**Hand-over note after the visit to a technical high school's robot football club**

The club needs a goalkeeper: a small walking humanoid robot, driven by hobby servos, that drops into a wide split to block the ball. Other schools want the same, so plan for 500 a year.

**Play**
- It walks and turns on a flat, dry indoor floor, and often falls over from standing.
- It blocks at least 350 mm of goal at floor level, and is down within 2.5 s of standing.
- A block lasts a few seconds. Between shots it waits without loading its leg drives.
- Each hand bears 0.1 kg at its tip, arm outstretched. It need not grip.

**Size and supply**
- At most 340 mm tall, and at most 1.7 kg ready to play.
- 6 V, to suit the club's testers and chargers; 0.3 h of play on a charge at a mean 18 W.
- It is charged at 1 A without taking the battery out, through a 5.5 x 2.1 mm barrel plug.
- The trimming computer has a lead with a 3.5 mm jack plug. Play is commanded by 2.4 GHz radio.
- One switch cuts every drive.

**Cards set by the organisers**
- Chest: one of 63 x 27 mm and one of 29.5 x 24.5 mm.
- Each hand: one of 42 x 30 mm.

**Repairs**
- Students repair it at the table with hand tools, and carry few spares.

**Maker and money**
- The maker is a small sheet-metal shop with two fitters. There is money for at most five new moulds, none for a piece longer than 110 mm.
- Works cost, complete: 650 euros at most.

The designer's answer:

## What a save asks of the joints

I take 1.53 kg, the sum of the pieces, as the playing mass, so 15 N. Three cases size the drives:

- **Split.** Each foot carries 7.5 N. With the thigh level and the shin sloping down, the ankle lies 122 mm out from the hip pitch axis: 7.5 x 0.122 = 0.92 N m, less about 0.2 for the leg's own weight, so about 0.7 N m.
- **One leg.** About 1.2 kg hangs some 40 mm beside the standing hip's roll axis: 0.47 N m.
- **Arm outstretched.** 0.1 kg at 134 mm from the shoulder is 0.13 N m; the arm adds about 0.07.

The first two last seconds. The arm load may last.

## A split needs the leg turned first

| Choice | Option | Result |
|---|---|---|
| Split | Spread by hip roll | The compact hip fork stops at 24° outward. Even with legs lengthened to the height limit, the flat soles span about 235 mm; nothing turns the robot |
| | **Yaw the leg, then use the pitch joints** | About 410 mm; yaw also steers |
| Hip drives | Stronger servos | A second spare and a second bracket width, for poses held only seconds |
| | **One servo throughout** | One spare, with the longest lead, fits every joint |
| Brackets | Moulded | 17 shapes, so 17 moulds against five allowed |
| | **Folded sheet** | No dedicated forming tool |
| Battery | On the back | Competes with boards and sockets |
| | **Across the chest** | Balances them; comes out at the front |

That makes 19 axes: six a leg, three an arm, one neck. Half the split is 33.5 + 10 + 66 + 56 + 40 = 205.5 mm, from the centre to the toe. Thigh and shin are 66.5 and 64 mm between axes. Longer links would block more, but would add height and hip torque.

## One servo against every load

The servo is 39 x 19 x 36 mm and 45 g, without ears. On 6 V it gives 0.85 N m at stall, 0.28 N m steadily and 350°/s unloaded.

| Axis | Needs, N m | Verdict |
|---|---|---|
| Neck, hip yaw | Friction and inertia; their axes are vertical | Steady |
| Shoulder swing / lift / elbow | 0.20 / 0.16 / 0.06 | Steady |
| Hip roll | 0.47 | Momentary |
| Hip pitch | 0.7 | Momentary |
| Knee | 0.35 in the split | Momentary |
| Ankle pitch | 0.75 with all the weight on one heel | Momentary |
| Ankle roll | 0.68 with all the weight on one sole's outer edge | Momentary |

The keeper therefore waits seated: hip pitch 110°, knee 48° and ankle 62° put hip blocks and soles on the floor together.

## Hinges held at both ends

At 14 joints a fork runs on both sides of the servo. One cheek is screwed to a 19 mm horn on the spline; the other turns on an acetal bush that is screwed to the case's bottom. Both cheeks have the same holes, so one bracket serves left and right. Neck and shoulder swings carry less than the leg joints and hang on the output alone.

At shoulder, hip and ankle two crossed servos share one Z-shaped holder. Their axes lie 19 + 2 + 0.5 = 21.5 mm apart. The holder is 2 mm thick because stall torque twists its 22 mm neck: 850 / (22 x 2² / 3) = 29 MPa. In 1.5 mm sheet it would twist 2.4 times as far.

Hip yaw is different: the whole leg tilts it. A 24 mm acetal ring round the horn sits between servo and fork and lies in a notch of the pelvis; the shelf holds the servo's other end. In the split the foot presses 132 mm out from the yaw axis: 7.5 x 0.132, less about 0.2 for the leg, is 0.79 N m. Over the 38 mm between pelvis and shelf that becomes 21 N. The fork tips over the edge of the ring's face, 11.6 mm from the axis, so the servo's output still takes an axial pull of about 0.79 / 0.0116 = 68 N, which is to be tested.

## Walking without a gyro

The soles are 90 x 61 mm. A 20° lean moves the hips 87.5 x sin 20° = 30 mm sideways, while the standing sole's inner edge is only 7.5 mm from the centre line. The weight is thus over one sole before the other lifts.

## A torso that closes round its contents

Pelvis, shelf, top, back and two side plates form a box; tongues locate them before the screws go in. The five-cell pack lies on the shelf. Foam in the chest cover presses it against two webbed stops with about 30 N. Two boards are stacked on the back under a cover.

The chest cover has three facets. The middle one has 29.8 mm of flat height for the 27 mm card; the lower one takes the other card.

## Pieces and how they are made

| Family | Material | Process and what it asks |
|---|---|---|
| Limb brackets, frame, visor | 5052-H32, 1.5 mm | Laser, brake; inside radius one thickness, hinge eyes reamed after folding |
| Chest cover, back plate | 5052-H32, 1 mm | The same |
| Holders, seats | 5052-H32, 2 mm | The same; seats are tapped |
| Horn | PA6-GF30 | Moulded; spline and pockets open along the draw |
| Pivot bush, yaw bearing | Acetal | Moulded; low friction on aluminium |
| Back cover | ABS | Moulded; 3° draft |
| Cards, pads | Card, foam | Die cut |
| Controller board | FR4 | Reflowed |

The cost aim keeps moulds for small repeated pieces and the one deep cover. All brackets and frame plates are cut from sheet, and all but the side plates are folded.

## Power and leads

All 19 servos at stall draw 19 x 1.2 = 22.8 A, below the 25 A fuse and the 30 A switch. The switch lies in the plus wire, so it cuts every drive. Each servo channel has its own resettable fuse. The barrel socket bypasses the switch, so the pack charges with the robot off.

Servo leads run outside the limbs, with a loop at every joint that they pass. Each side's limb leads are tied to the back plate, which keeps pull off their plugs.

## Assembly and repair

1. Centre the servos, then fit them to holders and seats.
2. Build the legs. Screw pelvis, back plate and shelf together.
3. Slide each leg in from the side; its side plate then closes the notch.
4. Fit head, arms, boards and looms.
5. Fit back cover, battery and chest cover.

Four screws free the chest cover and the pack. A hip yaw servo is the slow repair, because the side plate must come off with its shoulder.

## Check against the brief

Safety in a jam is missed: a stalled servo draws 1.2 A, which its 1.5 A fuse does not cut, so a jammed one can get hot enough to burn. No robot goes to a school until each channel has a smaller resettable fuse that trips below 1.2 A, tested to trip before the case gets too hot to touch and to last through walking and repeated saves. Which fuse can do this has to be worked out. All the weight on one heel already takes 0.75 / 0.85 x 1.2 = 1.06 A, so only time tells a save from a jam. The fuse's resistance also costs torque: beside the servo's own 6 / 1.2 = 5 ohm it may add at most 5 x 0.85 / 0.75 - 5 = 0.67 ohm, or the ankle can't hold that load. The model still has the 1.5 A fuses.

| Target | Verdict |
|---|---|
| 340 mm tall | Met: 309 mm over the visor's ears, legs straight |
| 1.7 kg | Met on estimate: the pieces add up to about 1.53 kg; to be weighed |
| Block 350 mm | Met for width: about 410 mm. The pull on the hip yaw servos' outputs is to be tested |
| Down in 2.5 s | To be tested: moves of 60°, 88° and 71° take 0.63 s unloaded |
| Walk and turn | To be tested |
| Wait with legs unloaded | Met for hip pitch, knee and ankle by the seated pose. Not shown for the hip rolls: their axes then lie in one line, and they balance the trunk. That load has to be worked out, or the trunk propped |
| 0.1 kg at each hand | Met for torque: 0.20 of 0.28 N m at the worst joint. The shoulder swing's output also carries the arm's tilt alone; to be tested |
| 6 V; 0.3 h at 18 W | Met on capacity: 5.4 of 7.2 Wh |
| Charging, computer, radio | Met: 1 A through a 5.5 x 2.1 mm socket for 3 A and a fuse that holds 1.35 A; 3.5 mm jack socket; 2.4 GHz receiver |
| One switch | Met |
| Cards | Met: flats of 89 x 29.8 and 88 x 31.7 mm on the chest, 44 x 42 mm on each hand |
| Falls | To be tested |
| Hand tools, few spares | Met: screwed joints, one servo type |
| Moulds | Met: four of five, the largest piece 91 of 110 mm long |
| 500 a year, two fitters | Not shown: the fitting time per robot has to be worked out |
| 650 euros | Not costed; one servo type, folded brackets and few moulds serve it. Prices for servos, sheet work and moulds are needed before release |

These weak spots remain:

- Split and one-leg stance exceed the steady torque, so they must stay short. How many seconds the servos bear is to be worked out from their heating; if too few for a block, the keeper must sit at once, which still spans about 405 mm.
- There are no brakes: the robot slumps when switched off. Whether the club can allow that is still to be asked.
- The legs can be driven into each other; only the controller prevents it. Before release, its limits must be proved to stop such moves, taught ones too.
- Nothing is sealed, so it stays on dry floors.

design.py (build123d, millimetres) builds the pieces and their assembly, and ends with product, the parts list, where each made piece names the folder of its shop programs. Its other words: bodies: what moves as one, the first standing still; joins: how the copies of a body hold; joints: a tree, each at 0 in the pose drawn; flexible: thin and springy; cables: drawn only; order: each copy with the way it comes from, and how far; show: about six seconds of the product at work; yearly: how many are made in a year; spec: the ratings, loads, sizes and flows of such a product; drives: what moves each axis; tools: tool points with their payload; balances: it walks, flies, swims or balances. Part 1 of 3:

FILE: design.py
"""Goalkeeper humanoid: 19 servos in folded, anodised brackets, standing in its blocking split."""

import math

from build123d import *


# Sheet: every fold has an inside radius of one thickness
T = 1.5  # brackets, frame and visor
THIN = 1.0  # chest cover and back plate
HEAVY = 2.0  # holders and seats: a servo's stall torque crosses their one fold
CARD, CARD_CORNER = 0.5, 0.5
FOLD = 2 * T  # from a fold's outer face back to where the flat ends

# Screws
M2, M3 = 2, 3
CLEAR_2, CLEAR_3 = 2.2, 3.2
CASE_CLEAR, PIVOT_CLEAR = 2.4, 3.4  # for the five screws that go into one servo's bottom
WIDE_2 = 2.6  # where a fold's scatter lies between a screw and its thread
PILOT = 1.7  # for the 2 mm tapping screws
TAPPING_HEAD, FRAME_HEAD, MICRO_HIGH = 3, 3.5, 0.6  # JCIS 10-70 precision pan heads
SINK, SINK_HOLE = 4.5, 2.4  # ISO 10642 M2
LENGTH = {"horn": 5.5, "case": 8, "frame": 4.5, "seat": 3.5, "sole": 5, "centre": 6, "pivot": 10}
NUT, NUT_HOLE, NUT_SHANK = (5.6, 1.4), 3.8, 0.6  # miniature self-clinching nut M2

# Servo: z is the output's axis, z = 0 lies midway between the cheeks of its fork, the motor end is +x
SERVO_L, SERVO_W, SERVO_H = 39, 19, 36
SERVO_MID = 10  # from the output's axis to the middle of the case
BOTTOM = -SERVO_H / 2
DECK = SERVO_H / 2 - 0.8
SEAMS = (-13, 9)
GEAR_COVER = 17
CASE_SCREWS, CASE_HOLE_DEPTH, CASE_EDGE = (33, 12), 7.5, 2  # holes, pivot thread and long edges of the case bottom
MOTOR_DIMPLE = (20, 7, 0.3)  # the round recess in the bottom, under the motor: from the output's axis, across, deep
LEAD_Z, LEAD_MOUTH = -14.5, (1.8, 6, 4)  # the recess that the lead leaves: deep, wide, high
SPLINE, SPLINE_ROOT, SPLINE_TEETH, SPLINE_TOP = 5.9, 5.3, 23, 22
SHAFT_FOOT = 14
STALL_TORQUE, STEADY_TORQUE, SERVO_SPEED = 0.85, 0.28, 350

# Hinge: a horn on one cheek; the other turns on a bush that is screwed to the servo's bottom
SPAN = 22.5  # half the room between the cheeks
WEB = SPAN - T  # half the flat between their folds
EYE, EYE_BORE = 9, 9  # the cheek's radius round the axis, and its hole
HORN_D, HORN_H, HORN_CIRCLE = 19, 4.2, 14
HORN_WALL, HORN_HUB, HORN_BOSS = 1.5, 8.8, 4.2
SPIGOT, SPIGOT_H = EYE_BORE - 0.2, 1  # the horn's, which centres the cheek by its eye
BUSH_FLANGE, BUSH_FLANGE_H, BUSH_FLOOR, BUSH_WELL, BUSH_LEAD = 11, 1, 2, 6, 0.3
BUSH_PLAY, BUSH_END_PLAY = 0.2, 0.5
BUSH_H = SPAN + T + BUSH_END_PLAY + BOTTOM - HEAVY
HOLDER_GAP = 0.25  # between a servo's side and its holder: the fold's scatter
PAIR = SERVO_W + HEAVY + 2 * HOLDER_GAP  # between the axes of two servos on one holder
HOLDER_NECK, HOLDER_CUT, FLANGE_W, FLANGE_WINDOW, SEAT_WINDOW = 22, 12, 17, (11, 9), (14, 18)
SEAT_SCREWS_X, SEAT_SCREWS_Z = (2, 10, 18), 13  # from the output's axis
SEAT_GAP = 0.5  # keeps the screws' tips off the servo's side
SEAT_BACK = SERVO_W / 2 + SEAT_GAP + HEAVY

# Legs. Outlines are corners (x, y, radius); "eye" is the round end about an axis
HIP_X = 33.5
FORK = 43.5  # from the roll axis to the back of the fork's web
FORK_HALF = 13.7
SOLE_SCREWS, SOLE_MIDDLE = (14, 35), (19, 25)  # the screws, and the window under the fork
FORK_CHEEK = [(0, 0, "eye"), (SERVO_MID + FORK_HALF, 23, 10), (SERVO_MID + FORK_HALF, FORK - FOLD), (SERVO_MID - FORK_HALF, FORK - FOLD), (1.8, 30.5, 6), (1.2, 21.5, 10)]
FORK_WINDOW = [(7.3, 35.8, 2.5), (7.3, 24, 6), (2.8, 12, 2.5), (11, 7.8, 2.5), (17.8, 24, 6), (17.8, 35.8, 2.5)]
THIGH = 66.5
THIGH_END = THIGH - SEAT_BACK
FRONT, SHIN_FRONT = 18.5, 19.5  # from a leg's axes to the face of the thigh's web, and of the shin's
THIGH_WEB, THIGH_TABS, THIGH_TAB = (30.5, 54), (-1.5, 14), 11.5
THIGH_CHEEK = [(0, 0, "eye"), (-2.5, -15.2, 6), (12.5, -15.2, 8), (34.5, 0, 12), (49.5, -5.5, 4), (THIGH_END - FOLD, -5.5, 1), (THIGH_END - FOLD, FRONT - FOLD), (27.5, FRONT - FOLD), (21.5, 9.3, 4)]
THIGH_WINDOWS = [[(13.5, 3.6, 1.5), (7.5, -8, 2), (11.5, -10, 2), (23, -0.8, 2), (23, 3.6, 2)], [(28, 5.3, 1.5), (48, 5.3, 2), (48, 11.4, 2.5), (32.5, 11.4, 3), (28, 7.8, 1.5)]]
THIGH_WEB_WINDOW = (33, 12)
SHIN = 64
SHIN_WEB, SHIN_WEB_WINDOW = (17.5, 31.3), (32, 5)
SHIN_CHEEK = [(0, 0, "eye"), (16, -1.5, 14), (28, -1.5, 14), (47, -15, 12), (65.5, -15, 7), (SHIN, 0, "eye"), (51, 9.3, 10), (38.5, SHIN_FRONT - FOLD), (15, SHIN_FRONT - FOLD)]
SHIN_WINDOWS = [[(9.8, 4.6, 1.5), (20.5, 4.6, 2), (20.5, 11.5, 2), (15.5, 11, 3), (9.8, 8.3, 1.5)], [(27, 5, 2), (32.5, 4.5, 6), (49, -8.5, 3), (53.3, -7.5, 2), (53.3, 0.8, 3), (32, 11, 4), (27, 11, 2)]]
SOLE_IN, SOLE_OUT, TOE, HEEL, SOLE_RIM = 26, 35, 50, 40, 7.5
SOLE_WAVE = [(-HEEL, 0), (-30, 9.4, 16), (-13, 9.4, 22), (3, 4.6, 28), (24, 9.4, 28), (41.5, 9.4, 14), (TOE, 0)]  # forward, and up from the fold
SOLE_WINDOWS = [[(-18.5, -42, 0.8), (20.5, -42, 0.8), (9.5, -28, 1.5), (-11, -28, 1.5)],
                [(-11, 26, 1.5), (9.5, 26, 1.5), (15, 31.5, 0.8), (-16, 31.5, 0.8)],
                [(16, -22, 1.5), (25, -33, 0.8), (25, 27, 0.8), (16, 19, 1.5)],
                [(-18.5, -22, 0.8), (-14, -17, 1.5), (-14, 14, 1.5), (-18.5, 19, 0.8)]]

# Arms
SHOULDER_Z = 67
UPPER_ARM, ELBOW_IN = 55.5, 1
ARM_END = UPPER_ARM - SEAT_BACK
ARM_IN, ARM_OUT, ARM_GUARD = -2.5, 26, 16
ARM_CHEEK = [(0, 0, "eye"), (-9, -9, 12), (ARM_IN, -33, 12), (ARM_IN, FOLD - ARM_END), (ARM_OUT, FOLD - ARM_END, 0.8), (ARM_OUT, -25.5, 3)]
ARM_WINDOW = [(-0.8, -11.5, 2), (4, -31, 6), (4, -37, 2), (18.5, -37, 2), (18.5, -27, 4), (8.8, -7, 2)]
ARM_WEB_WINDOW = [(1, -9.5, 2), (15, -6, 3), (15, 6, 3), (1, 9.5, 2)]
ARM_GUARD_WINDOW = (36, 8)
HAND_FOLD = ((8.6, -56.5), (23.7, -15))
HAND_CHEEK = [(0, 0, "eye"), (-1, -9.8, 1.5), (-5.5, -25, 6), (-1.3, -60, 2.5), (7.4, -60, 1), *HAND_FOLD, (26.2, -8, 6), (25.3, 1.5, 4)]
HAND_WINDOW = [(4.2, -9.3, 3), (0, -24.5, 6), (3, -48.5, 2), (8.4, -48.5, 2), (20.5, -16, 5), (19.8, -2.6, 3), (13.5, -2.6, 5)]
HAND_HOLE, HAND_HORN_TURN = (2.8, -56.5), 8
HAND_WEB_WINDOW, HAND_CARD, HAND_CARD_UP = (33, 35), (42, 30), 4.5

# Torso: z = 0 is the face of the hip yaw horns, y = 0 the plane of the shoulder and yaw axes
TORSO_X = 45.5
TAB_X = TORSO_X - T - FOLD  # where the side tabs of the frame's plates leave the flat
TOP, BACK, PELVIS = 87.5, 33, 1
SHELF = SPAN - BOTTOM
TAB, TAB_HOLE = 8.5, 4.5  # a tab's flat, and the place of its nut
TONGUE, TONGUE_PLAY = 6, 0.3  # the frame's plates find each other by tongues and slots before they are screwed
SHELF_TONGUE_Y, TOP_TONGUE_Y, SIDE_TONGUE_Z = -18, -6, 22
TOP_FRONT, TOP_SCREWS_Y, TOP_SCREWS_X = -14, (15, 26), 27
TOP_WINDOW = [(25, -7, 2), (35, -7, 2), (35, 22, 2), (24, 22, 3), (19, 11, 4)]
NECK_Y, NECK_SLOT, NECK_SLOT_Y = 5, (20, 5), -8
SHELF_FRONT, SHELF_GAP, SHELF_BRIDGE, SHELF_SCREW_Y = -30, 22, 7, 16
SHELF_WINDOW = (32.5, -18.5, 11, 13)  # under each end of the pack: x, y, wide, long
STOP_WEB, STOP_FLANGE = (15, 17), 6  # the pack's two stops: each a flange on the end of an upright web, which takes a fall in its own plane
PELVIS_SCREW_Y, PELVIS_SCREWS_X, PELVIS_WINDOW_Y, PELVIS_PRONG, PELVIS_SLOT = -18, 21, (-12, 24), 4.5, 20
PELVIS_DIP = (30, 4.5)  # the front flange is lower between its nuts: half the length, and the flat that is left
SIDE_OUTLINE = [(BACK - 0.2, TOP - 0.5, 2), (TOP_FRONT + 0.5, TOP - 0.5, 2), (-37.3, 67, 2), (-37.3, 37, 2), (-27, PELVIS, 2), (BACK - 0.2, PELVIS, 2)]
SIDE_WINDOWS = [[(-24, 16, 3), (11, 16, 3), (17, 7, 3), (27, 7, 3), (27, 43, 3), (-7, 43, 3), (-12, 36.5, 3), (-25.5, 36.5, 3)],
                [(-5, 48.5, 2), (8, 48.5, 2), (13, 53, 3), (27, 53, 3), (27, 75, 3), (13, 75, 3), (13, 60, 4), (7, 54.5, 4), (-5, 54.5, 2)],
                [(-32.5, 46.5, 2), (-24, 46.5, 2), (-24, 72, 1.5), (-32.5, 65, 2)],
                [(-17.5, 46.5, 2), (-10, 46.5, 2), (-12.5, 60, 8), (-12.5, 80, 1.5), (-17.5, 76, 2)]]  # the bar between the last two backs the pack's round end
LIP_TOP, LIP_HALF, LIP = 91.5, 41, 5.5
BACK_WINDOWS = [(0, 57, 40, 28), (0, 57, 17, 50)]  # x, z, wide, high
GROMMETS, GROMMET = [(-34.5, 66), (34.5, 66)], (14, 10, 18, 2)  # hole, bore, flange and its thickness
CHEST_Y, CHEST_Z = -39.5, (37, 68)
BROW, BROW_LENGTH, BELLY, BELLY_LENGTH = 51, 31.2, 16, 34.3  # the upper and the lower facet: slope and length
CHEST_TAB, CHEST_SIDE_SCREW, CHEST_LOW_SCREW = (23, 9.5), (-31.3, 33), (39.5, 31.3)  # the side screws lie under the battery's way out
CHEST_NOTCH, CHEST_DOTS = (26, 2.3), 42.5
VENTS = [((2.3, 17.5), (6.6, 21.5)), ((2.3, 12.3), (11.2, 20.6)), ((5.2, 9.8), (13.4, 17.4)), ((10.6, 9.6), (13.4, 12.2))]
VENT_W, VENT_HOLES, VENT_HOLE = 2, [(16.5, 9), (16.5, 22.5)], 2.4
NAME_LABEL, ROLE_LABEL, ROLE_LABEL_DOWN = (63, 27), (29.5, 24.5), 17.5
NAME_FILM, ROLE_FILM, FILM = (72, 29), (42, 29), 0.1  # the clear film over each label
BATTERY = (86, 17.5, 31)  # five 2/3 A cells in a row, at their largest and with tabs and sleeve
BATTERY_BACK = -12  # the stops' face: it leaves 9 in front of the pack, and 2 between its upper edge and the brow
BATTERY_Y = BATTERY_BACK - BATTERY[1] / 2
BATTERY_PAD, BATTERY_PAD_AT = (20, 20, 12), (22, 3)  # two of soft sponge, squeezed to 9 with about 30 N in all; out and up from the label face's middle
BROW_PAD, BROW_PAD_AT = (14, 10, 3), (27, 11)  # two, squeezed to 2 by the pack's edge, which they hold down; out, and up the brow

# Yaw bearing: a thrust ring round the horn, between the servo's deck and the fork's web. It lies in a notch of the pelvis, which the side plate closes
YAW_RING, YAW_BORE, YAW_DRAFT = 24, 19.6, 1
YAW_H = SPAN - DECK - 0.1  # less its end play
YAW_PLAY = 0.2  # on the servo's case, and in the frame
YAW_LUG, YAW_LUG_H = 10, 3
YAW_NOTCH = (13, SPAN - DECK + YAW_LUG_H + 0.5)  # in the side plate: wide, and the height of its top

# Head: heights count from the top of the visor's face
VISOR_Y, VISOR_HALF, VISOR_CHAMFER, VISOR_SIDE, EAR = -15, 14.3, 9.6, 20.5, 7
CHIN, JAW, EYE_TOP, EYE_LOW, EYE_POINT = -34, -30.5, -6.5, -15, -16.7
VISOR_TAB = (21, 21)

# Back: two like boards, one over the other and turned end for end
BOARD, BOARD_T, BOARD_CORNER, BOARD_HOLES, BOARD_Z = (35, 45), 1.6, 2, (29, 39), 57
STANDOFFS, STANDOFF_STUDS, STANDOFF_THREAD = (5, 10), (3, 4), 3.5
STANDOFF_FLATS = (4.5, 3)  # the short ones seat all round the clinch nuts' holes, and clamp the back plate against the nuts
LEVELS = {"left": STANDOFFS[0], "right": STANDOFFS[0] + BOARD_T + STANDOFFS[1]}
PITCH, PIN, PIN_HOLE, HEADER_ROW = 2.54, 0.64, 1.0, 13.5  # 2.54 mm pin headers
CHANNELS, PORTS, PORTS_Y = 12, 2, 10.5
PLUG, GRIP = (14, 2.5, 7.6), 0.04  # servo plug, and how far a plug's contacts spring open on their pins
XT30, XT60, XT_WALL = (10, 5.2, 6, 7), (15.8, 8.2, 7, 8), 0.8  # wide, high, the plug's nose and its grip
POWER_AT, POWER_PITCH, POWER_PIN, POWER_HOLE = (-5.4, -4), 5, 1.3, 1.9  # XT30PW, a board's inlet
POWER_MOUTH, POWER_PEGS, PEG_HOLE = 13.1, (10, 11), 1  # from its pins: the mouth and the two pegs, and these from each other
COVER, COVER_WALL, COVER_DRAFT, COVER_CORNER = (2 * TORSO_X, 57, 29), 1.2, 3, 4
COVER_EARS, COVER_POCKET = (82, 48), 3  # the screws, and the room round each
SWITCH_Z = 11
RECEIVER, RECEIVER_AT = (18, 14, 6), (-27, 37.5)
FUSE_HOLDER, FUSE, FUSE_AT, FUSE_TURN = (10, 22, 12), (3.8, 11, 8.8), (31.5, 10), 20  # for a mini blade fuse; askew, so that both wires have room to bend
CHARGE_FUSE, CHARGE_FUSE_LEGS, CHARGE_FUSE_AT = (13, 9, 3.5), (5.1, 2.8, 4), (-32.5, 12.5)  # its sleeved legs: apart, across and long

# The pack's XT60 socket stands on a tab of the pelvis and faces forward, with a finger's room on both sides of its plug
INLET_Z, INLET_LONG, INLET_PROUD, INLET_PITCH, INLET_CUP = 19, 16, 2.5, 7.2, (4.2, 3.5)
INLET_FLANGE, INLET_SCREWS = (28, 11, 3), 22

# Two sockets under the back cover, which are reached from outside
SOCKETS_X, SOCKETS_Z, SOCKET_TAG = 17.5, 23, (1.6, 0.3, 4)
CHARGE_NECK, CHARGE_FLANGE, CHARGE_NUT, CHARGE_PLUG, CHARGE_TAGS = (8, 12), (10, 1.5), (10, 2), (5.7, 2, 9), 5  # for a 5.5 x 2.1 barrel plug
JACK_BODY, JACK_NECK, JACK_NUT, JACK_PLUG, JACK_TAGS = (9, 10.5, 10), (6, 4.5), (8, 1.8), (3.6, 14), 9  # for a 3.5 mm jack plug

# Power switch
ROCKER_SWITCH_L = 31  # rim length, in front of the panel
ROCKER_SWITCH_W = 14  # rim width
ROCKER_SWITCH_RIM = 2  # rim thickness
ROCKER_SWITCH_CUT_L = 28.5  # cut-out length
ROCKER_SWITCH_CUT_W = 10.5  # cut-out width
ROCKER_SWITCH_PANEL_MIN = 0.8  # thinnest panel
ROCKER_SWITCH_PANEL_MAX = 2.5  # thickest panel
ROCKER_SWITCH_DEPTH = 17  # body depth behind the panel's front, without the tabs
ROCKER_SWITCH_TILT = 8  # tilt of the rocker to either side
ROCKER_SWITCH_TAB_W = 6.3  # width of the push-on tabs
ROCKER_SWITCH_TAB_L = 9  # length of the tabs
ROCKER_SWITCH_TABS = [[0, 0], [10, 0]]  # tabs' places, x and y

# Leads
CORE, CORE_PITCH, RED = 1.2, 1.3, "#c8202c"
MAIN_WIRE, BRANCH_WIRE, CHARGE_WIRE = 2.8, 2.3, 1.8  # over the insulation of 2.5, 1.5 and 0.75 mm2
BATTERY_LEAD = 22  # how high it leaves the pack's front
TIE_W, TIE_T, TIE_LOOP = 1.8, 0.7, (8.8, 4.4)
INNER, OUTER = 1, -1
TIES = {("right", "thigh tie"): ("thigh", INNER, 34.5, 2, 0), ("right", "upper tie"): ("shin", INNER, 29.8, 0.7, 0),
        **{(side, "lower tie"): ("shin", INNER, 41, -6.4, -37) for side in ("left", "right")},
        **{(side, "knee tie"): ("thigh", OUTER, 34.5, 2, 0) for side in ("left", "right")}}  # link, cheek, x, y and the bar's slant
LOOM_LEADS, LOOM_TIE_AT = 8, (36, 15)  # each side's limb leads leave the cover as one loom, which is tied through two slots of the back plate
LOOM_Z = BOARD_Z + (LOOM_LEADS - CHANNELS) / 2 * PITCH
LOOM = (LOOM_LEADS * CORE_PITCH + 0.1, 3 * CORE_PITCH + 0.1)
LOOM_LEVELS = {side: level + BOARD_T + 1.5 * PITCH for side, level in LEVELS.items()}
TIE_SLOT = (1.7, 3)
WRAP_BORE, WRAP_WALL, WRAP_PITCH, WRAP_STRIP, WRAP_TURNS = 7, 0.6, 7, 6, 5
WRAPS = {("left", "leg wrap"): ("thigh", (62, 32, 13), (2, -1, -1)), ("right", "leg wrap"): ("hip fork", (-2, 1, 35), (0, -7, -4)),
         ("left", "arm wrap"): ("torso", (140, 33, 59), (-5, 0, 4)), ("right", "arm wrap"): ("torso", (-78, 50, 74), (0, 0, 1))}  # link, middle and heading in the pose
TAPE, TAPE_T, TAPE_HUMP = (16, 6), 0.2, (9, 1.5)  # holds a lead flat on its servo's end, where the other joint's cheek passes 3 mm away
TAPED = {"hip pitch": ("hip roll", 18, 27), "hip roll": ("hip pitch", 138, 12), "ankle pitch": ("ankle roll", 18, 27), "ankle roll": ("ankle pitch", 155, 8),
         "shoulder swing": ("shoulder lift", 155, 5)}  # the servo beside it; the lead's angle from the output's way, away from that servo; how far it lies flat
MARKER, MARKER_AT = (7, 5.6, 2.8), (0, -9.5, 114)  # the tape on the neck lead

# The blocking pose, from straight legs and hanging arms, and what each axis can do: the servo's 180 degrees, less where brackets would meet
SPLIT = {"neck": 0, "hip roll": 4, "hip pitch": -97, "knee": 36, "ankle pitch": 61, "ankle roll": -4}
POSE = {"left": {**SPLIT, "shoulder swing": -84, "shoulder lift": -110, "elbow": 7, "hip yaw": 85},
        "right": {**SPLIT, "shoulder swing": -86, "shoulder lift": -105, "elbow": 13, "hip yaw": 94}}
RANGE = {"neck": (-90, 90), "shoulder swing": (-150, 30), "shoulder lift": (-161, 19), "elbow": (-12, 160), "hip yaw": (-80, 100), "hip roll": (-24, 30),
         "hip pitch": (-110, 56), "knee": (-20, 120), "ankle pitch": (-80, 62), "ankle roll": (-24, 63)}
# Hip roll counts inward, and hip yaw outward. A leg rolls in only while the other rolls out: with the feet forward, the controller keeps the two rolls' sum at 0 or less.
# With every servo at its middle pulse the robot stands upright on flat soles, its knees bent and its legs 14 mm apart; each RANGE lies within 90 degrees of this stance
CENTRED = {"neck": 0, "shoulder swing": -60, "shoulder lift": -71, "elbow": 74, "hip yaw": 10, "hip roll": -7, "hip pitch": -22, "knee": 44, "ankle pitch": -22, "ankle roll": 7}
STRAIGHT = {"hip roll": 0, "hip pitch": 0, "knee": 0, "ankle pitch": 0, "ankle roll": 0}
FIRST = {"hip yaw": STRAIGHT, "hip roll": STRAIGHT, "hip pitch": {**STRAIGHT, "hip yaw": 0}, "knee": {"hip pitch": -80, "ankle pitch": -60}, "ankle roll": {"ankle pitch": 0}}  # what moves out of the split before an axis has all its range

UP = (Align.CENTER, Align.CENTER, Align.MIN)
DOWN = (Align.CENTER, Align.CENTER, Align.MAX)


# ---------------------------------------------------------------- sheet-metal features

def touch(point, centre, hand):
    """Where a line from the point touches the eye about that centre."""
    away = point - centre
    return centre + away.normalized().rotate(Axis.Z, hand * math.degrees(math.acos(EYE / away.length))) * EYE


def outline(corners):
    """A face through corners (x, y), (x, y, radius) or (x, y, "eye"), listed anticlockwise if it has an eye."""
    at, turns = [Vector(c[0], c[1]) for c in corners], []
    kinds = [c[2] if len(c) > 2 else 0 for c in corners]
    for k, kind in enumerate(kinds):
        here, before, after = at[k], at[k - 1], at[(k + 1) % len(at)]
        if kind == "eye":
            start, end = touch(before, here, 1), touch(after, here, -1)
            turns.append((start, here + (end - start).normalized().rotate(Axis.Z, -90) * EYE, end))
            continue
        back = ((touch(here, before, -1) if kinds[k - 1] == "eye" else before) - here).normalized()
        on = ((touch(here, after, 1) if kinds[(k + 1) % len(at)] == "eye" else after) - here).normalized()
        half = math.radians(back.get_angle(on)) / 2
        turns.append((here + back * kind / math.tan(half), here + (back + on).normalized() * kind * (1 / math.sin(half) - 1), here + on * kind / math.tan(half)) if kind else (here,))
    with BuildSketch() as sketch:
        with BuildLine():
            for last, turn in zip([turns[-1], *turns], turns):
                Line(last[-1], turn[0])
                if len(turn) > 1:
                    ThreePointArc(*turn)
        make_face()
    return sketch.sketch


def mirrored(corners):
    """The corners of a right half, followed by those of the left."""
    return [*corners, *[(-c[0], *c[1:]) for c in reversed(corners) if c[0]]]


def panel(corners, windows=(), holes=()):
    """One flat of a sheet piece: its outline less windows (lists of corners) and holes (x, y, diameter)."""
    rim, cuts = outline(corners), [outline(window) for window in windows]
    with BuildSketch() as sketch:
        add(rim)
        for cut in cuts:
            add(cut, mode=Mode.SUBTRACT)
        for x, y, d in holes:
            with Locations((x, y)):
                Circle(d / 2, mode=Mode.SUBTRACT)
    return sketch.sketch


def oblong(x, y, wide, high, radius=0):
    return [(x + i * wide / 2, y + j * high / 2, radius) for i, j in ((-1, -1), (1, -1), (1, 1), (-1, 1))]


def tab(wide, long, radius=2):
    return [(-wide / 2, 0), (wide / 2, 0), (wide / 2, long, radius), (-wide / 2, long, radius)]


def tongue(edge, tip, middle):
    """The corners of a tongue on an edge x = edge that runs toward +y."""
    first, last = middle - TONGUE / 2, middle + TONGUE / 2
    return [(edge, first), (tip, first, 0.8), (tip, last, 0.8), (edge, last)]


def tongue_slot(x, y, upright=False):
    size = (TONGUE + TONGUE_PLAY, T + TONGUE_PLAY)
    return oblong(x, y, *(size[::-1] if upright else size))


def four(wide, high):
    return [(i * wide / 2, j * high / 2) for i in (-1, 1) for j in (-1, 1)]


def horn_screws(turn=0):
    return [(HORN_CIRCLE / 2 * math.cos(math.radians(a + turn)), HORN_CIRCLE / 2 * math.sin(math.radians(a + turn))) for a in range(0, 360, 90)]


def horn_holes(x=0, y=0, turn=0):
    return [(x, y, EYE_BORE), *[(x + u, y + v, CLEAR_2) for u, v in horn_screws(turn)]]


def wall(plane, sketch, t=T):
    """Thickens a flat along its plane's z."""
    extrude(plane * sketch, t, dir=plane.z_dir)


def fold(plane, start, end, angle=90, t=T, slots=(), gaps=()):
    """Folds the edge start-end of a flat, whose metal lies on its left, toward the plane's z. Slots (middle, length) run along the fold
    and ease it; gaps go right across it. Gives the next flat's plane: origin in the middle of the fold's far edge, y leading away."""
    a, b = plane.from_local_coords(start), plane.from_local_coords(end)
    along, middle = (b - a).normalized(), (a + b) / 2
    hinge = Axis(middle + plane.z_dir * 2 * t, -along)
    cut = Plane(middle + plane.z_dir * t / 2, -along, along.cross(plane.z_dir))
    strip = lambda x, long: cut * Face(Wire.make_rect(long, t, Plane((x, 0, 0))))
    revolve(strip(0, (b - a).length), hinge, angle)
    for x, long in slots:
        revolve(strip(x, long).rotate(hinge, angle / 4), hinge, angle / 2, mode=Mode.SUBTRACT)
    for x, long in gaps:
        revolve(strip(x, long), hinge, angle, mode=Mode.SUBTRACT)
    turn = lambda v: v.rotate(Axis((0, 0, 0), -along), angle)
    return Plane(hinge.position + turn(middle - hinge.position), -along, turn(plane.z_dir))


NEAR_CHEEK, FAR_CHEEK = Plane.XY.offset(-SPAN - T), Plane.XY.offset(SPAN)


def fork_of(cheek, start, end, slots=()):
    """Two like cheeks and the folds at their edge start-end. Gives the plane of the web between them, with its origin in the web's middle."""
    half = math.dist(start, end) / 2
    wall(NEAR_CHEEK, cheek)
    web = fold(NEAR_CHEEK, start, end, slots=slots)
    fold(web, (half, 2 * WEB), (-half, 2 * WEB), slots=slots)
    wall(FAR_CHEEK, cheek)
    return Plane(web.from_local_coords((0, WEB)), web.x_dir, web.z_dir)


def setback(angle, t):
    """From the sharp outer corner of a fold to where its flats end."""
    return 2 * t * math.tan(math.radians(angle / 2))


# ---------------------------------------------------------------- limbs

def make_roll_fork():
    """Hangs from the yaw horn at the hip, and stands on the sole at the ankle."""
    cheek = panel(FORK_CHEEK, [FORK_WINDOW], horn_holes())
    web = panel(oblong(0, 0, 2 * FORK_HALF, 2 * WEB), holes=[*horn_holes(), *[(x, y, NUT_HOLE) for x, y in four(*SOLE_SCREWS)]])
    with BuildPart() as fork:
        wall(fork_of(cheek, FORK_CHEEK[2], FORK_CHEEK[3], slots=[(0, 9)]), web)
    return fork.part


def make_thigh():
    edge = THIGH_END - FOLD
    half, over = (edge - THIGH_WEB[0]) / 2, THIGH_WEB[1] - edge
    cheek = panel(THIGH_CHEEK, THIGH_WINDOWS, horn_holes())
    web = panel([(-half, -WEB), (half + over, -WEB, 0.8), (half + over, WEB, 0.8), (-half, WEB)], [oblong(0.5, 0, *THIGH_WEB_WINDOW[::-1], 2.5)])
    with BuildPart() as thigh:
        wall(fork_of(cheek, (edge, FRONT - FOLD), (THIGH_WEB[0], FRONT - FOLD)), web)
        for hand, plane in ((1, NEAR_CHEEK), (-1, Plane((0, 0, SPAN + T), (1, 0, 0), (0, 0, -1)))):  # end tabs for the knee servo's seat
            ends = sorted(hand * v for v in THIGH_TABS)
            holes = [(sum(ends) / 2 - hand * v, WEB - SEAT_SCREWS_Z, WIDE_2) for v in SEAT_SCREWS_X[:2]]
            wall(fold(plane, (edge, ends[0]), (edge, ends[1])), panel(tab(ends[1] - ends[0], THIGH_TAB), holes=holes))
    return thigh.part


def make_shin():
    cheek = panel(SHIN_CHEEK, SHIN_WINDOWS, [*horn_holes(), *horn_holes(SHIN)])
    web = panel(oblong(0, 0, SHIN_WEB[1] - SHIN_WEB[0], 2 * WEB), [oblong(0, 0, *SHIN_WEB_WINDOW[::-1], 2.2)])
    with BuildPart() as shin:
        wall(fork_of(cheek, (SHIN_WEB[1], SHIN_FRONT - FOLD), (SHIN_WEB[0], SHIN_FRONT - FOLD)), web)
    return shin.part


def make_left_sole():
    """Origin under the middle of the fork; x outward, y to the heel."""
    inner, outer = FOLD - SOLE_IN, SOLE_OUT - FOLD
    plate = panel([(inner, -TOE), (outer, -TOE), (outer, HEEL), (inner, HEEL)], [*SOLE_WINDOWS, oblong(0, 0, *SOLE_MIDDLE, 4)])
    wave = outline([((HEEL - TOE) / 2 + c[0], *c[1:]) for c in SOLE_WAVE])
    with BuildPart() as sole:
        wall(Plane.XY, plate)
        wall(fold(Plane.XY, (inner, HEEL), (inner, -TOE)), Rot(0, 180, 0) * wave)
        wall(fold(Plane.XY, (outer, -TOE), (outer, HEEL)), outline(tab(TOE + HEEL, SOLE_RIM - FOLD, 3)))
        with Locations(Plane.XY.rotated((180, 0, 0))):
            with Locations(*four(*SOLE_SCREWS)):
                CounterSinkHole(SINK_HOLE / 2, SINK / 2, T, 90)
    return sole.part


def make_right_sole():
    left = make_left_sole()
    with BuildPart() as sole:
        add(left)
        mirror(about=Plane.YZ, mode=Mode.REPLACE)
    return sole.part


def make_upper_arm():
    edge = ARM_OUT - FOLD
    half, middle = (edge - ARM_IN) / 2, (edge + ARM_IN) / 2
    cheek = panel(ARM_CHEEK, [ARM_WINDOW], horn_holes())
    holes = [(middle + ELBOW_IN - x, hand * SEAT_SCREWS_Z, WIDE_2) for x in SEAT_SCREWS_X[::2] for hand in (-1, 1)]
    web = panel(oblong(0, 0, 2 * half, 2 * WEB), [[(middle - x, y, r) for x, y, r in ARM_WEB_WINDOW]], holes)
    guard = panel(tab(2 * WEB, ARM_GUARD, 1), [oblong(0, ARM_GUARD / 2 + 0.5, *ARM_GUARD_WINDOW, 2.5)])
    with BuildPart() as arm:
        plane = fork_of(cheek, (ARM_IN, FOLD - ARM_END), (edge, FOLD - ARM_END), slots=[(0, 8)])
        wall(plane, web)
        wall(fold(plane, (-half, WEB), (-half, -WEB), slots=[(-9, 8), (9, 8)]), guard)
    return arm.part


def make_hand():
    cheek = panel(HAND_CHEEK, [HAND_WINDOW], [*horn_holes(turn=HAND_HORN_TURN), (*HAND_HOLE, CLEAR_2)])
    web = panel(oblong(0, 0, math.dist(*HAND_FOLD), 2 * WEB), [oblong(0, 0, *HAND_WEB_WINDOW, 2.5)])
    with BuildPart() as hand:
        wall(fork_of(cheek, *HAND_FOLD, slots=[(-9.5, 11), (9.5, 11)]), web)
    return hand.part


def servo_flange(gap):
    """The flat that takes a servo's bottom, either way round: four case screws and the pivot. Its corners reach down beside the fold."""
    middle = SERVO_W / 2 + gap - HEAVY
    low, high = middle - FLANGE_W / 2, middle + FLANGE_W / 2
    holes = [*[(x, middle + y, CASE_CLEAR) for x, y in four(*CASE_SCREWS)], (-SERVO_MID, middle, PIVOT_CLEAR), (SERVO_MID, middle, PIVOT_CLEAR)]
    rim = mirrored([(HOLDER_NECK / 2, 0), (HOLDER_NECK / 2 + HEAVY, 0, 1), (CASE_SCREWS[0] / 2 - 1.5, low, 1), (SERVO_L / 2, low, 2.5), (SERVO_L / 2, high, 2.5)])
    return panel(rim, [oblong(0, middle + 1.5, *FLANGE_WINDOW, 2.5)], holes)


def make_left_holder():
    """Lies between two crossed servos; the upper one's bottom faces +x, the lower one's +y"""
    half, edge = HOLDER_NECK / 2, -BOTTOM - HEAVY
    plate = outline([(-half, HOLDER_CUT - half, 3), (HOLDER_CUT - half, -half, 3), (edge, -half), (edge, half), (half, half, 3), (half, edge), (-half, edge)])
    below, above, flange = Plane.XY.offset(-HEAVY / 2), Plane((0, 0, HEAVY / 2), (0, 1, 0), (0, 0, -1)), servo_flange(HOLDER_GAP)
    with BuildPart() as holder:
        wall(below, plate, HEAVY)
        for plane in (below, above):
            wall(fold(plane, (edge, -half), (edge, half), t=HEAVY), flange, HEAVY)
    return holder.part


def make_right_holder():
    left = make_left_holder()
    with BuildPart() as holder:
        add(left)
        mirror(about=Plane.YZ, mode=Mode.REPLACE)
    return holder.part


def make_servo_seat():
    """Holds a knee or elbow servo, and is tapped for the link's screws; origin in the middle of that servo's case"""
    half, edge = HOLDER_NECK / 2, -BOTTOM - HEAVY
    plane = Plane((0, SEAT_BACK, 0), (1, 0, 0), (0, -1, 0))
    taps = [(x - SERVO_MID, hand * SEAT_SCREWS_Z, M2) for x in SEAT_SCREWS_X for hand in (-1, 1)]
    plate, flange = panel([(-half, -edge), (half, -edge), (half, edge, 2), (-half, edge, 2)], [oblong(0, 0.5, *SEAT_WINDOW, 3)], taps), servo_flange(SEAT_GAP)
    with BuildPart() as seat:
        wall(plane, plate, HEAVY)
        wall(fold(plane, (-half, -edge), (half, -edge), t=HEAVY), flange, HEAVY)
    return seat.part


def spline(grow=0):
    """The 23-tooth serration of the servo's output."""
    points = [Vector((SPLINE_ROOT if k % 2 else SPLINE) / 2 + grow, 0).rotate(Axis.Z, 180 * k / SPLINE_TEETH) for k in range(2 * SPLINE_TEETH)]
    return outline([(p.X, p.Y) for p in points])


def make_horn():
    """The face that the cheek lies on is z = 0; the hub hangs below it, and the spigot stands on it."""
    socket = spline(0.02)
    with BuildPart() as horn:
        with BuildSketch():
            Circle(HORN_D / 2)
        extrude(amount=-HORN_H)
        with BuildSketch(Plane.XY.offset(-HORN_H)) as pockets:  # cored between the screw bosses
            Circle(HORN_D / 2 - HORN_WALL)
            Circle(HORN_HUB / 2, mode=Mode.SUBTRACT)
            Rectangle(HORN_D, HORN_BOSS, mode=Mode.SUBTRACT)
            Rectangle(HORN_BOSS, HORN_D, mode=Mode.SUBTRACT)
            fillet(pockets.vertices(), 0.6)
        extrude(amount=HORN_H - HORN_WALL, mode=Mode.SUBTRACT)
        fillet(horn.edges().filter_by_position(Axis.Z, -HORN_WALL, -HORN_WALL), 0.4)
        draft(horn.faces().filter_by(GeomType.CYLINDER).sort_by(SortBy.AREA)[-1], Plane.XY.offset(-HORN_H), 1)
        chamfer(horn.faces().sort_by(Axis.Z)[-1].outer_wire().edges(), 0.4)
        Cylinder(SPIGOT / 2, SPIGOT_H, align=UP)
        chamfer(horn.faces().sort_by(Axis.Z)[-1].edges(), 0.3)
        extrude(Plane.XY.offset(-HORN_H) * socket, HORN_H - (SPAN - SPLINE_TOP), dir=(0, 0, 1), mode=Mode.SUBTRACT)
        with Locations((0, 0, -HORN_H)):  # lead-in for the spline
            Cone(SPLINE / 2 + 0.15, SPLINE / 2 - 0.35, 0.5, align=UP, mode=Mode.SUBTRACT)
        Hole(CLEAR_3 / 2)
        with Locations(*horn_screws()):
            Hole(PILOT / 2)
    return horn.part


def make_pivot_bush():
    """Its foot is z = 0. It goes in through the cheek's eye from outside, and the screw's head lies in its well."""
    body, bore, well, flange, lead, top = (EYE_BORE - BUSH_PLAY) / 2, CLEAR_3 / 2, BUSH_WELL / 2, BUSH_FLANGE / 2, BUSH_LEAD, BUSH_H + BUSH_FLANGE_H
    with BuildPart() as bush:
        with BuildSketch(Plane.XZ):
            Polygon((bore, 0), (body - lead, 0), (body, lead), (body, BUSH_H), (flange, BUSH_H), (flange, top - lead), (flange - lead, top),
                    (well + lead, top), (well, top - lead), (well, BUSH_FLOOR), (bore, BUSH_FLOOR), align=None)
        revolve(axis=Axis.Z)
    return bush.part


def gear_cover_room():
    """Where the servo's second gear cover stands out of its deck."""
    with BuildPart() as room:
        with Locations((0, GEAR_COVER + 1, 0)):
            Cone(GEAR_COVER / 2, GEAR_COVER / 2 + 0.2, 1.1, align=DOWN)
    return room.part


def make_yaw_bearing():
    """The servo's deck lies on z = 0, between three lugs, with its motor end toward +y. The collar's flats bear on the side plate"""
    pocket, relief, lead = SERVO_W + YAW_PLAY, gear_cover_room(), 0.3
    inner, outer, slope = YAW_BORE / 2, YAW_RING / 2, (YAW_H - lead) * math.tan(math.radians(YAW_DRAFT))
    with BuildPart() as bearing:
        with BuildSketch():  # collar
            RectangleRounded(2 * (TORSO_X - T - HIP_X) - YAW_PLAY, YAW_RING + 1, 2)
            Circle(inner + 0.3, mode=Mode.SUBTRACT)
        extrude(amount=DECK - SPAN + PELVIS + T + YAW_PLAY)
        with BuildSketch(Plane.XZ):  # ring
            Polygon((inner, 0), (inner - slope, lead - YAW_H), (inner - slope + lead, -YAW_H), (outer - slope - lead, -YAW_H), (outer - slope, lead - YAW_H), (outer, 0), align=None)
        revolve(axis=Axis.Z)
        with BuildSketch():  # lugs
            Rectangle(YAW_RING + 1, YAW_LUG)
            Rectangle(YAW_LUG, YAW_RING, align=(Align.CENTER, Align.MAX))
            Circle(YAW_RING / 2, mode=Mode.INTERSECT)
            Rectangle(pocket, pocket, mode=Mode.SUBTRACT)
            Circle(YAW_BORE / 2, mode=Mode.SUBTRACT)
        extrude(amount=YAW_LUG_H)
        add(relief, mode=Mode.SUBTRACT)
    return bearing.part


# ---------------------------------------------------------------- torso and head, all in the torso's coordinates

def nut_tab(plane, start, end, holes):
    """A tab on the edge start-end with holes for clinch nuts, placed along the fold from its middle."""
    wall(fold(plane, start, end), panel(tab(math.dist(start, end), TAB), holes=[(x, TAB_HOLE, NUT_HOLE) for x in holes]))


def make_top_plate():
    plane, edge, rear, reach = Plane((0, 0, TOP), (-1, 0, 0), (0, 0, -1)), TORSO_X - T - 0.3, BACK - FOLD, 6
    first = TOP_SCREWS_Y[0] - 4
    windows = [TOP_WINDOW, [(-x, y, r) for x, y, r in TOP_WINDOW], oblong(0, NECK_SLOT_Y, *NECK_SLOT, 2)]
    corners = [(edge, TOP_FRONT, 1), *tongue(edge, TORSO_X, TOP_TONGUE_Y), (edge, first - T), (TAB_X, first - T), (TAB_X, rear)]
    plate = panel(mirrored(corners), windows, horn_holes(0, NECK_Y, 45))
    with BuildPart() as top:
        wall(plane, plate)
        for hand in (1, -1):
            nut_tab(plane, *[(hand * TAB_X, first), (hand * TAB_X, rear)][::hand], [hand * ((rear + first) / 2 - y) for y in TOP_SCREWS_Y])
            nut_tab(plane, (hand * TOP_SCREWS_X + reach, rear), (hand * TOP_SCREWS_X - reach, rear), [0])
    return top.part


def make_servo_shelf():
    """Carries both yaw servos below it and the battery on it"""
    plane, edge, rear, reach = Plane.XY.offset(SHELF), TORSO_X - T - 0.5, BACK - FOLD, 4
    first, last = SHELF_SCREW_Y - 5, SHELF_SCREW_Y + 5
    (long, high), foot, (x, *window) = STOP_WEB, BATTERY_BACK + FOLD, SHELF_WINDOW
    corners = [(SHELF_GAP, rear - SHELF_BRIDGE, 3), (SHELF_GAP, SHELF_FRONT, 2), (edge, SHELF_FRONT, 3), *tongue(edge, TORSO_X, SHELF_TONGUE_Y), (edge, first - T), (TAB_X, first - T), (TAB_X, last + T), (edge, last + T), (edge, rear, 2),
               (SHELF_GAP + TONGUE, rear), (SHELF_GAP + TONGUE, BACK + THIN, 0.8), (SHELF_GAP, BACK + THIN, 0.8), (SHELF_GAP, rear)]
    windows = [oblong(hand * x, *window, 3) for hand in (-1, 1)]
    plate = panel(mirrored(corners), windows, [(hand * HIP_X + u, SERVO_MID + v, WIDE_2) for hand in (-1, 1) for v, u in four(*CASE_SCREWS)])
    with BuildPart() as shelf:
        wall(plane, plate)
        for hand in (1, -1):
            web, front = fold(plane, *[(hand * SHELF_GAP, foot + long), (hand * SHELF_GAP, foot)][::hand]), -hand * long / 2
            wall(web, outline([(front, 0), (-front, 0), (-front, 5, 2), (front + hand * 4, high, 2), (front, high)]))
            wall(fold(web, *[(front, high), (front, 4)][::hand]), outline(tab(high - 4, STOP_FLANGE)))
            nut_tab(plane, *[(hand * TAB_X, first), (hand * TAB_X, last)][::hand], [0])
            nut_tab(plane, (hand * HIP_X + reach, rear), (hand * HIP_X - reach, rear), [0])
    return shelf.part


BELLY_PLANE = Plane((0, CHEST_Y, CHEST_Z[0]), (1, 0, 0), Vector(0, 1, 0).rotate(Axis.X, BELLY))  # the lower facet's face: y runs down it, z inward
BROW_PLANE = Plane((0, CHEST_Y, CHEST_Z[1]), (-1, 0, 0), Vector(0, 1, 0).rotate(Axis.X, -BROW))  # the upper facet's face: y runs up it, z inward


def make_pelvis_plate():
    plane, rear, reach, notch = Plane.XY.offset(PELVIS), BACK - FOLD, 5, (YAW_RING + YAW_PLAY) / 2
    inside = BELLY_PLANE.offset(THIN)
    down = (inside.origin.Z - PELVIS) / math.cos(math.radians(BELLY))
    front = inside.from_local_coords((0, down)).Y + setback(90 - BELLY, T)
    prong, tail, half = HIP_X + PELVIS_PRONG, PELVIS_SCREWS_X + reach, INLET_FLANGE[0] / 2
    corners = [(TAB_X, front), (TAB_X, -notch, 0.8), (HIP_X - notch, -notch, YAW_RING / 2), (HIP_X - notch, notch, YAW_RING / 2), (prong, notch, 2), (prong, notch + PELVIS_PRONG, 2),
               (tail, notch + 2 * PELVIS_PRONG, 4), (tail, rear), (TONGUE / 2, rear), (TONGUE / 2, BACK + THIN, 0.8)]
    plate = panel(mirrored(corners), [mirrored([(half + T, PELVIS_WINDOW_Y[0]), (half + T, PELVIS_WINDOW_Y[1], 4)])])
    screws = [(hand * CHEST_LOW_SCREW[0], down - setback(90 - BELLY, T) - CHEST_LOW_SCREW[1], NUT_HOLE) for hand in (-1, 1)]
    flange = panel(mirrored([(TAB_X + 2.5, 0, 1), (TAB_X + 2.5, TAB, 1), (PELVIS_DIP[0] + TAB - PELVIS_DIP[1], TAB, 2), (*PELVIS_DIP, 2)]), holes=screws)
    up = INLET_Z - PELVIS - FOLD
    inlet = panel(tab(2 * half, up + 7, 4), [oblong(0, up, XT60[0] + 0.4, XT60[1] + 0.4)], [(hand * INLET_SCREWS / 2, up, CASE_CLEAR) for hand in (-1, 1)])
    with BuildPart() as pelvis:
        wall(plane, plate)
        wall(fold(plane, (-TAB_X, front), (TAB_X, front), 90 - BELLY, slots=[(0, PELVIS_SLOT)]), flange)
        wall(fold(plane, (half, PELVIS_WINDOW_Y[0]), (-half, PELVIS_WINDOW_Y[0])), inlet)
        for hand in (1, -1):
            nut_tab(plane, *[(hand * TAB_X, PELVIS_SCREW_Y - reach), (hand * TAB_X, PELVIS_SCREW_Y + reach)][::hand], [0])
            nut_tab(plane, (hand * PELVIS_SCREWS_X + reach, rear), (hand * PELVIS_SCREWS_X - reach, rear), [0])
    return pelvis.part


TOP_SCREW_Z, SHELF_SCREW_Z, PELVIS_SCREW_Z = TOP - FOLD - TAB_HOLE, SHELF + FOLD + TAB_HOLE, PELVIS + FOLD + TAB_HOLE
SIDE_SCREWS = {"pelvis": [(PELVIS_SCREW_Y, PELVIS_SCREW_Z)], "shelf": [(SHELF_SCREW_Y, SHELF_SCREW_Z)], "top": [(y, TOP_SCREW_Z) for y in TOP_SCREWS_Y]}
BACK_SCREWS = {plate: [(-x, z), (x, z)] for plate, x, z in (("pelvis", PELVIS_SCREWS_X, PELVIS_SCREW_Z), ("shelf", HIP_X, SHELF_SCREW_Z), ("top", TOP_SCREWS_X, TOP_SCREW_Z))}
BOARD_SCREWS = [(x, BOARD_Z + z) for x, z in four(*BOARD_HOLES)]
COVER_SCREWS = [(x, BOARD_Z + z) for x, z in four(*COVER_EARS)]


def make_side_plate():
    """Flat, the same on both sides; its x and y are the torso's y and z."""
    holes = [*horn_holes(0, SHOULDER_Z), *[(y, z, WIDE_2) for spots in SIDE_SCREWS.values() for y, z in spots], (*CHEST_SIDE_SCREW, NUT_HOLE)]
    slots = [tongue_slot(SHELF_TONGUE_Y, SHELF + T / 2), tongue_slot(TOP_TONGUE_Y, TOP - T / 2), oblong(0, 0, YAW_NOTCH[0], 2 * YAW_NOTCH[1], 1.5)]
    plate = panel([*SIDE_OUTLINE, *tongue(SIDE_OUTLINE[0][0], BACK + THIN, SIDE_TONGUE_Z)], [*SIDE_WINDOWS, *slots], holes)
    with BuildPart() as side:
        wall(Plane.XY, plate)
    return side.part


def make_back_plate():
    plane, edge = Plane((0, BACK, 0), (-1, 0, 0), (0, 1, 0)), LIP_TOP - 2 * THIN
    windows = [oblong(0, SWITCH_Z, ROCKER_SWITCH_CUT_L, ROCKER_SWITCH_CUT_W), *[oblong(*window, 3) for window in BACK_WINDOWS], tongue_slot(0, PELVIS + T / 2)]
    for hand in (-1, 1):
        windows += [tongue_slot(hand * (SHELF_GAP + TONGUE / 2), SHELF + T / 2), tongue_slot(hand * (TORSO_X - T / 2), SIDE_TONGUE_Z, True)]
        windows += [oblong(hand * LOOM_TIE_AT[0] + end * (LOOM[0] + TIE_SLOT[0]) / 2, LOOM_TIE_AT[1], *TIE_SLOT, 0.5) for end in (-1, 1)]
    holes = [(x, z, d) for spots, d in (*[(spots, WIDE_2) for spots in BACK_SCREWS.values()], (BOARD_SCREWS + COVER_SCREWS, NUT_HOLE), (GROMMETS, GROMMET[0])) for x, z in spots]
    holes += [(SOCKETS_X, SOCKETS_Z, CHARGE_NECK[0] + 0.2), (-SOCKETS_X, SOCKETS_Z, JACK_NECK[0] + 0.2)]
    plate = panel(mirrored([(TORSO_X, PELVIS, 3), (TORSO_X, TOP - 2, 1.5), (LIP_HALF, TOP - 2, 1), (LIP_HALF, edge)]), windows, holes)
    with BuildPart() as back:
        wall(plane, plate, THIN)
        wall(fold(plane, (LIP_HALF, edge), (-LIP_HALF, edge), t=THIN, slots=[(x, 7) for x in (-35, -24, 24, 35)]), outline(tab(2 * LIP_HALF, LIP)), THIN)
    return back.part

def make_chest_cover():
    plane, half = Plane((0, CHEST_Y, 0), (-1, 0, 0), (0, 1, 0)), TORSO_X - THIN
    over, under = setback(BROW, THIN), setback(BELLY, THIN)
    low, high, middle = CHEST_Z[0] + under, CHEST_Z[1] - over, sum(CHEST_Z) / 2
    brow = panel(mirrored([(half, 0), (TORSO_X, 2, 2), (TORSO_X, BROW_LENGTH - over, 1)]), holes=[(hand * x, y - over, VENT_HOLE) for x, y in VENT_HOLES for hand in (-1, 1)])
    foot = BELLY_LENGTH - under
    belly = panel(mirrored([(half, 0), (half - 0.5, foot, 2), (CHEST_NOTCH[0] / 2 + 1, foot, 1), (CHEST_NOTCH[0] / 2 - 1, foot - CHEST_NOTCH[1], 1)]),
                  holes=[(hand * CHEST_LOW_SCREW[0], CHEST_LOW_SCREW[1] - under, WIDE_2) for hand in (-1, 1)])
    with BuildPart() as chest:
        wall(plane, outline(mirrored([(half, low), (half, high)])), THIN)
        upper = fold(plane, (half, high), (-half, high), BROW, THIN)
        wall(upper, brow, THIN)
        with BuildSketch(upper):
            for hand in (-1, 1):
                for (x0, y0), (x1, y1) in VENTS:
                    SlotCenterPoint((hand * (x0 + x1) / 2, (y0 + y1) / 2 - over), (hand * x1, y1 - over), VENT_W)
        extrude(amount=THIN, mode=Mode.SUBTRACT)
        wall(fold(plane, (-half, low), (half, low), BELLY, THIN), belly, THIN)
        for hand in (1, -1):
            ends = [(hand * half, middle - CHEST_TAB[0] / 2), (hand * half, middle + CHEST_TAB[0] / 2)][::hand]
            hole = (hand * (middle - CHEST_SIDE_SCREW[1]), CHEST_SIDE_SCREW[0] - CHEST_Y - 2 * THIN, WIDE_2)
            side, end = hand * CHEST_TAB[0] / 2, hole[0] + hand * 3.5
            wall(fold(plane, *ends, t=THIN), panel([(-side, 0), (side, 0), (end, 3, 2), (end, CHEST_TAB[1], 2), (-side, CHEST_TAB[1], 2)], holes=[hole]), THIN)
        with Locations(*[Plane((hand * CHEST_DOTS, CHEST_Y, z), (1, 0, 0), Vector(0, -1, 0).rotate(Axis.X, lean / 2)) for z, lean in zip(CHEST_Z, (BELLY, -BROW)) for hand in (-1, 1)]):
            Cylinder(0.6, 4 * THIN, mode=Mode.SUBTRACT)  # the brake's marks on both creases
    return chest.part


CROWN = TOP + SPAN - BOTTOM  # the neck servo's upturned bottom


def make_visor():
    plane = Plane((0, VISOR_Y, CROWN - T), (-1, 0, 0), (0, 1, 0))
    top, eye = -0.5, (EYE_TOP + EYE_LOW) / 2
    forehead = outline(mirrored([(VISOR_HALF, EYE_TOP), (VISOR_HALF, top), (VISOR_TAB[0] / 2, top), (VISOR_TAB[0] / 2, 0)]))
    jaw = outline(mirrored([(0, CHIN), (7, CHIN + 0.5, 8), (VISOR_HALF, JAW), (VISOR_HALF, EYE_LOW), (0, EYE_POINT)]))
    screws = [(hand * CASE_SCREWS[1] / 2, NECK_Y + SERVO_MID - CASE_SCREWS[0] / 2 - VISOR_Y - FOLD, CLEAR_2) for hand in (-1, 1)]
    with BuildPart() as visor:
        wall(plane, forehead)
        wall(fold(plane, (VISOR_TAB[0] / 2, 0), (-VISOR_TAB[0] / 2, 0)), panel(tab(*VISOR_TAB, 4), holes=screws))
        for hand in (1, -1):
            middle = (JAW + top) / 2
            across = lambda corners: [(hand * (middle - c[0]), *c[1:]) for c in corners]  # (height, distance from the fold)
            cheek = fold(plane, *[(hand * VISOR_HALF, JAW), (hand * VISOR_HALF, top)][::hand], 45, gaps=[(hand * (middle - eye), EYE_TOP - EYE_LOW)])
            rim = [(JAW, 0), (EYE_LOW, 0), (EYE_LOW + 0.5, 3.5, 1), (EYE_TOP, 5.2, 1), (EYE_TOP, 0), (top, 0), (top + 1.5, VISOR_CHAMFER), (JAW + 1.5, VISOR_CHAMFER)]
            wall(cheek, outline(across(rim)))
            side = fold(cheek, *[c for c in across(rim[-2:])][::-hand], 45)
            middle += 1.5
            wall(side, outline(across([(JAW + 1.5, 0), (top + 1.5, 0), (top + EAR, VISOR_SIDE, 0.8), (EYE_LOW, VISOR_SIDE - 3, 3), (JAW + 3, VISOR_SIDE - 12, 3)])))
        wall(plane, jaw)
    return visor.part


def cover_shell(inset=0.0):
    """The back cover's drafted body with a pocket at each corner, or the room in it; its rim is z = 0."""
    x, y, corner = COVER[0] / 2 - inset, COVER[1] / 2 - inset, COVER_CORNER - inset
    pocket_x, pocket_y = (pitch / 2 - COVER_POCKET - inset for pitch in COVER_EARS)
    upper = [(x, pocket_y, corner), (pocket_x, pocket_y, COVER_POCKET + inset), (pocket_x, y, corner)]
    plan = outline(mirrored([*[(u, -v, radius) for u, v, radius in reversed(upper)], *upper]))
    with BuildPart() as shell:
        extrude(plan, COVER[2] - inset, dir=(0, 0, 1), taper=COVER_DRAFT)
        fillet(shell.faces().sort_by(Axis.Z)[-1].edges(), 2.2 - inset)
    return shell.part


def cover_ears():
    with BuildPart() as ears:
        with BuildSketch():
            RectangleRounded(*COVER[:2], COVER_CORNER)
        extrude(amount=COVER_WALL, taper=COVER_DRAFT)
    return ears.part


def cover_notches():
    """A slot in each side, as high as that side's loom."""
    half, slots = LOOM[0] / 2 + 0.5, {}
    for hand, level in zip((1, -1), LOOM_LEVELS.values()):
        high = level + LOOM[1] / 2 + 0.6
        slots[hand] = outline([(BOARD_Z - LOOM_Z + y, *rest) for y, *rest in mirrored([(half + high * math.tan(math.radians(COVER_DRAFT)), 0), (half, high, 1)])])
    with BuildPart() as notches:
        for hand, slot in slots.items():
            extrude(Plane.YZ.offset(hand * COVER_EARS[0] / 2) * slot, 10, dir=(hand, 0, 0))
    return notches.part


def make_back_cover():
    """Shields the boards and the receiver"""
    outside, ears, room, notches = cover_shell(), cover_ears(), cover_shell(COVER_WALL), cover_notches()
    with BuildPart() as cover:
        add(outside)
        add(ears)
        add(room, mode=Mode.SUBTRACT)
        add(notches, mode=Mode.SUBTRACT)
        with Locations(*four(*COVER_EARS)):
            Hole(WIDE_2 / 2)
        with BuildSketch(Plane.XY.offset(COVER[2])):  # vents
            with GridLocations(1, 7, 1, 5):
                SlotOverall(40, 2.5)
        extrude(amount=-COVER_WALL, mode=Mode.SUBTRACT)
    return cover.part


def card(size, t=CARD):
    with BuildPart() as sheet:
        with BuildSketch():
            RectangleRounded(*size, CARD_CORNER)
        extrude(amount=t)
    return sheet.part


def make_name_label():
    return card(NAME_LABEL)


def make_role_label():
    return card(ROLE_LABEL)


def make_hand_card():
    return card(HAND_CARD)


def make_battery_pad():
    return card(BATTERY_PAD[:2], BATTERY_PAD[2])


def make_brow_pad():
    return card(BROW_PAD[:2], BROW_PAD[2])


# ---------------------------------------------------------------- boards

def header_pins(ways):
    """The board pins of a three-row angled header on the +x edge, way by way: minus, plus, signal."""
    return [(HEADER_ROW - row * PITCH, (way - (ways - 1) / 2) * PITCH) for way in range(ways) for row in range(3)]


SERVO_PINS = header_pins(CHANNELS)
PORT_PINS = [(-x, PORTS_Y - y) for x, y in header_pins(PORTS)]
POWER_PINS = [(POWER_AT[0], POWER_AT[1] + hand * POWER_PITCH / 2) for hand in (1, -1)]  # minus, plus
PEG_PINS = [(POWER_AT[0] - POWER_PEGS[0], POWER_AT[1] + hand * POWER_PEGS[1] / 2) for hand in (1, -1)]


def make_controller_board():
    with BuildPart() as board:
        with BuildSketch():
            RectangleRounded(*BOARD, BOARD_CORNER)
            for points, d in ((four(*BOARD_HOLES), CLEAR_2), (SERVO_PINS + PORT_PINS, PIN_HOLE), (POWER_PINS, POWER_HOLE), (PEG_PINS, PEG_HOLE)):
                with Locations(*points):
                    Circle(d / 2, mode=Mode.SUBTRACT)
        extrude(amount=BOARD_T)
    return board.part


# ---------------------------------------------------------------- bought

def make_servo_case():
    end = SERVO_MID - SERVO_L / 2
    with BuildPart() as case:
        with Locations((SERVO_MID, 0, BOTTOM)):
            Box(SERVO_L, SERVO_W, DECK - BOTTOM, align=UP)
        chamfer(case.edges().filter_by(Axis.Y).group_by(Axis.X)[-1].sort_by(Axis.Z)[-1], 2.5)
        fillet(case.edges().filter_by(Axis.X).group_by(Axis.Z)[0], CASE_EDGE)
        fillet(case.edges().filter_by(lambda edge: edge.geom_type != GeomType.LINE or abs(edge.tangent_at().X) < 0.99 or edge.center().Z > 0), 1.2)
        for z in SEAMS:  # between bottom, middle and gear case
            with BuildSketch(Plane.XY.offset(z)):
                with Locations((SERVO_MID, 0)):
                    Rectangle(SERVO_L + 1, SERVO_W + 1)
                    RectangleRounded(SERVO_L - 0.4, SERVO_W - 0.4, 1, mode=Mode.SUBTRACT)
            extrude(amount=0.25, mode=Mode.SUBTRACT)
        with Locations((0, 0, DECK - 1), (GEAR_COVER + 1, 0, DECK - 1)):
            Cylinder(GEAR_COVER / 2 - 0.3, 1 - BOTTOM - DECK, align=UP)
        with Locations((0, 0, SHAFT_FOOT)):
            Cylinder(SPLINE / 2 + 0.03, SERVO_H, align=UP, mode=Mode.SUBTRACT)
        with Locations((0, 0, BOTTOM)):
            Cylinder(M3 / 2, CASE_HOLE_DEPTH, align=UP, mode=Mode.SUBTRACT)
        with Locations(*[(SERVO_MID + x, y, BOTTOM) for x, y in four(*CASE_SCREWS)]):
            Cylinder(PILOT / 2, CASE_HOLE_DEPTH, align=UP, mode=Mode.SUBTRACT)
        with Locations((MOTOR_DIMPLE[0], 0, BOTTOM)):
            Cylinder(MOTOR_DIMPLE[1] / 2, MOTOR_DIMPLE[2], align=UP, mode=Mode.SUBTRACT)
        with Locations((end, 0, LEAD_Z)):  # where the lead leaves
            Box(*LEAD_MOUTH, align=(Align.MIN, Align.CENTER, Align.CENTER), mode=Mode.SUBTRACT)
    return case.part


def make_servo_output():
    teeth = spline()
    with BuildPart() as output:
        with Locations((0, 0, SHAFT_FOOT)):
            Cylinder(SPLINE / 2, -BOTTOM - SHAFT_FOOT, align=UP)
        extrude(Plane.XY.offset(-BOTTOM) * teeth, SPLINE_TOP + BOTTOM, dir=(0, 0, 1))
        with Locations((0, 0, SPLINE_TOP)):
            Hole(M3 / 2, LENGTH["centre"])
    return output.part


def cross_recess(top, size):
    with Locations((0, 0, top)):
        Box(size, size / 4, size / 2, mode=Mode.SUBTRACT)
        Box(size / 4, size, size / 2, mode=Mode.SUBTRACT)


def pan_screw(length, head):
    with BuildPart() as screw:
        Cylinder(head / 2, MICRO_HIGH, align=UP)
        fillet(screw.edges().sort_by(Axis.Z)[-1], MICRO_HIGH / 2)
        Cylinder(M2 / 2, length, align=DOWN)
        cross_recess(MICRO_HIGH, 1.8)
    return screw.part


def make_horn_screw():
    return pan_screw(LENGTH["horn"], TAPPING_HEAD)


def make_case_screw():
    return pan_screw(LENGTH["case"], FRAME_HEAD)


def make_frame_screw():
    return pan_screw(LENGTH["frame"], FRAME_HEAD)
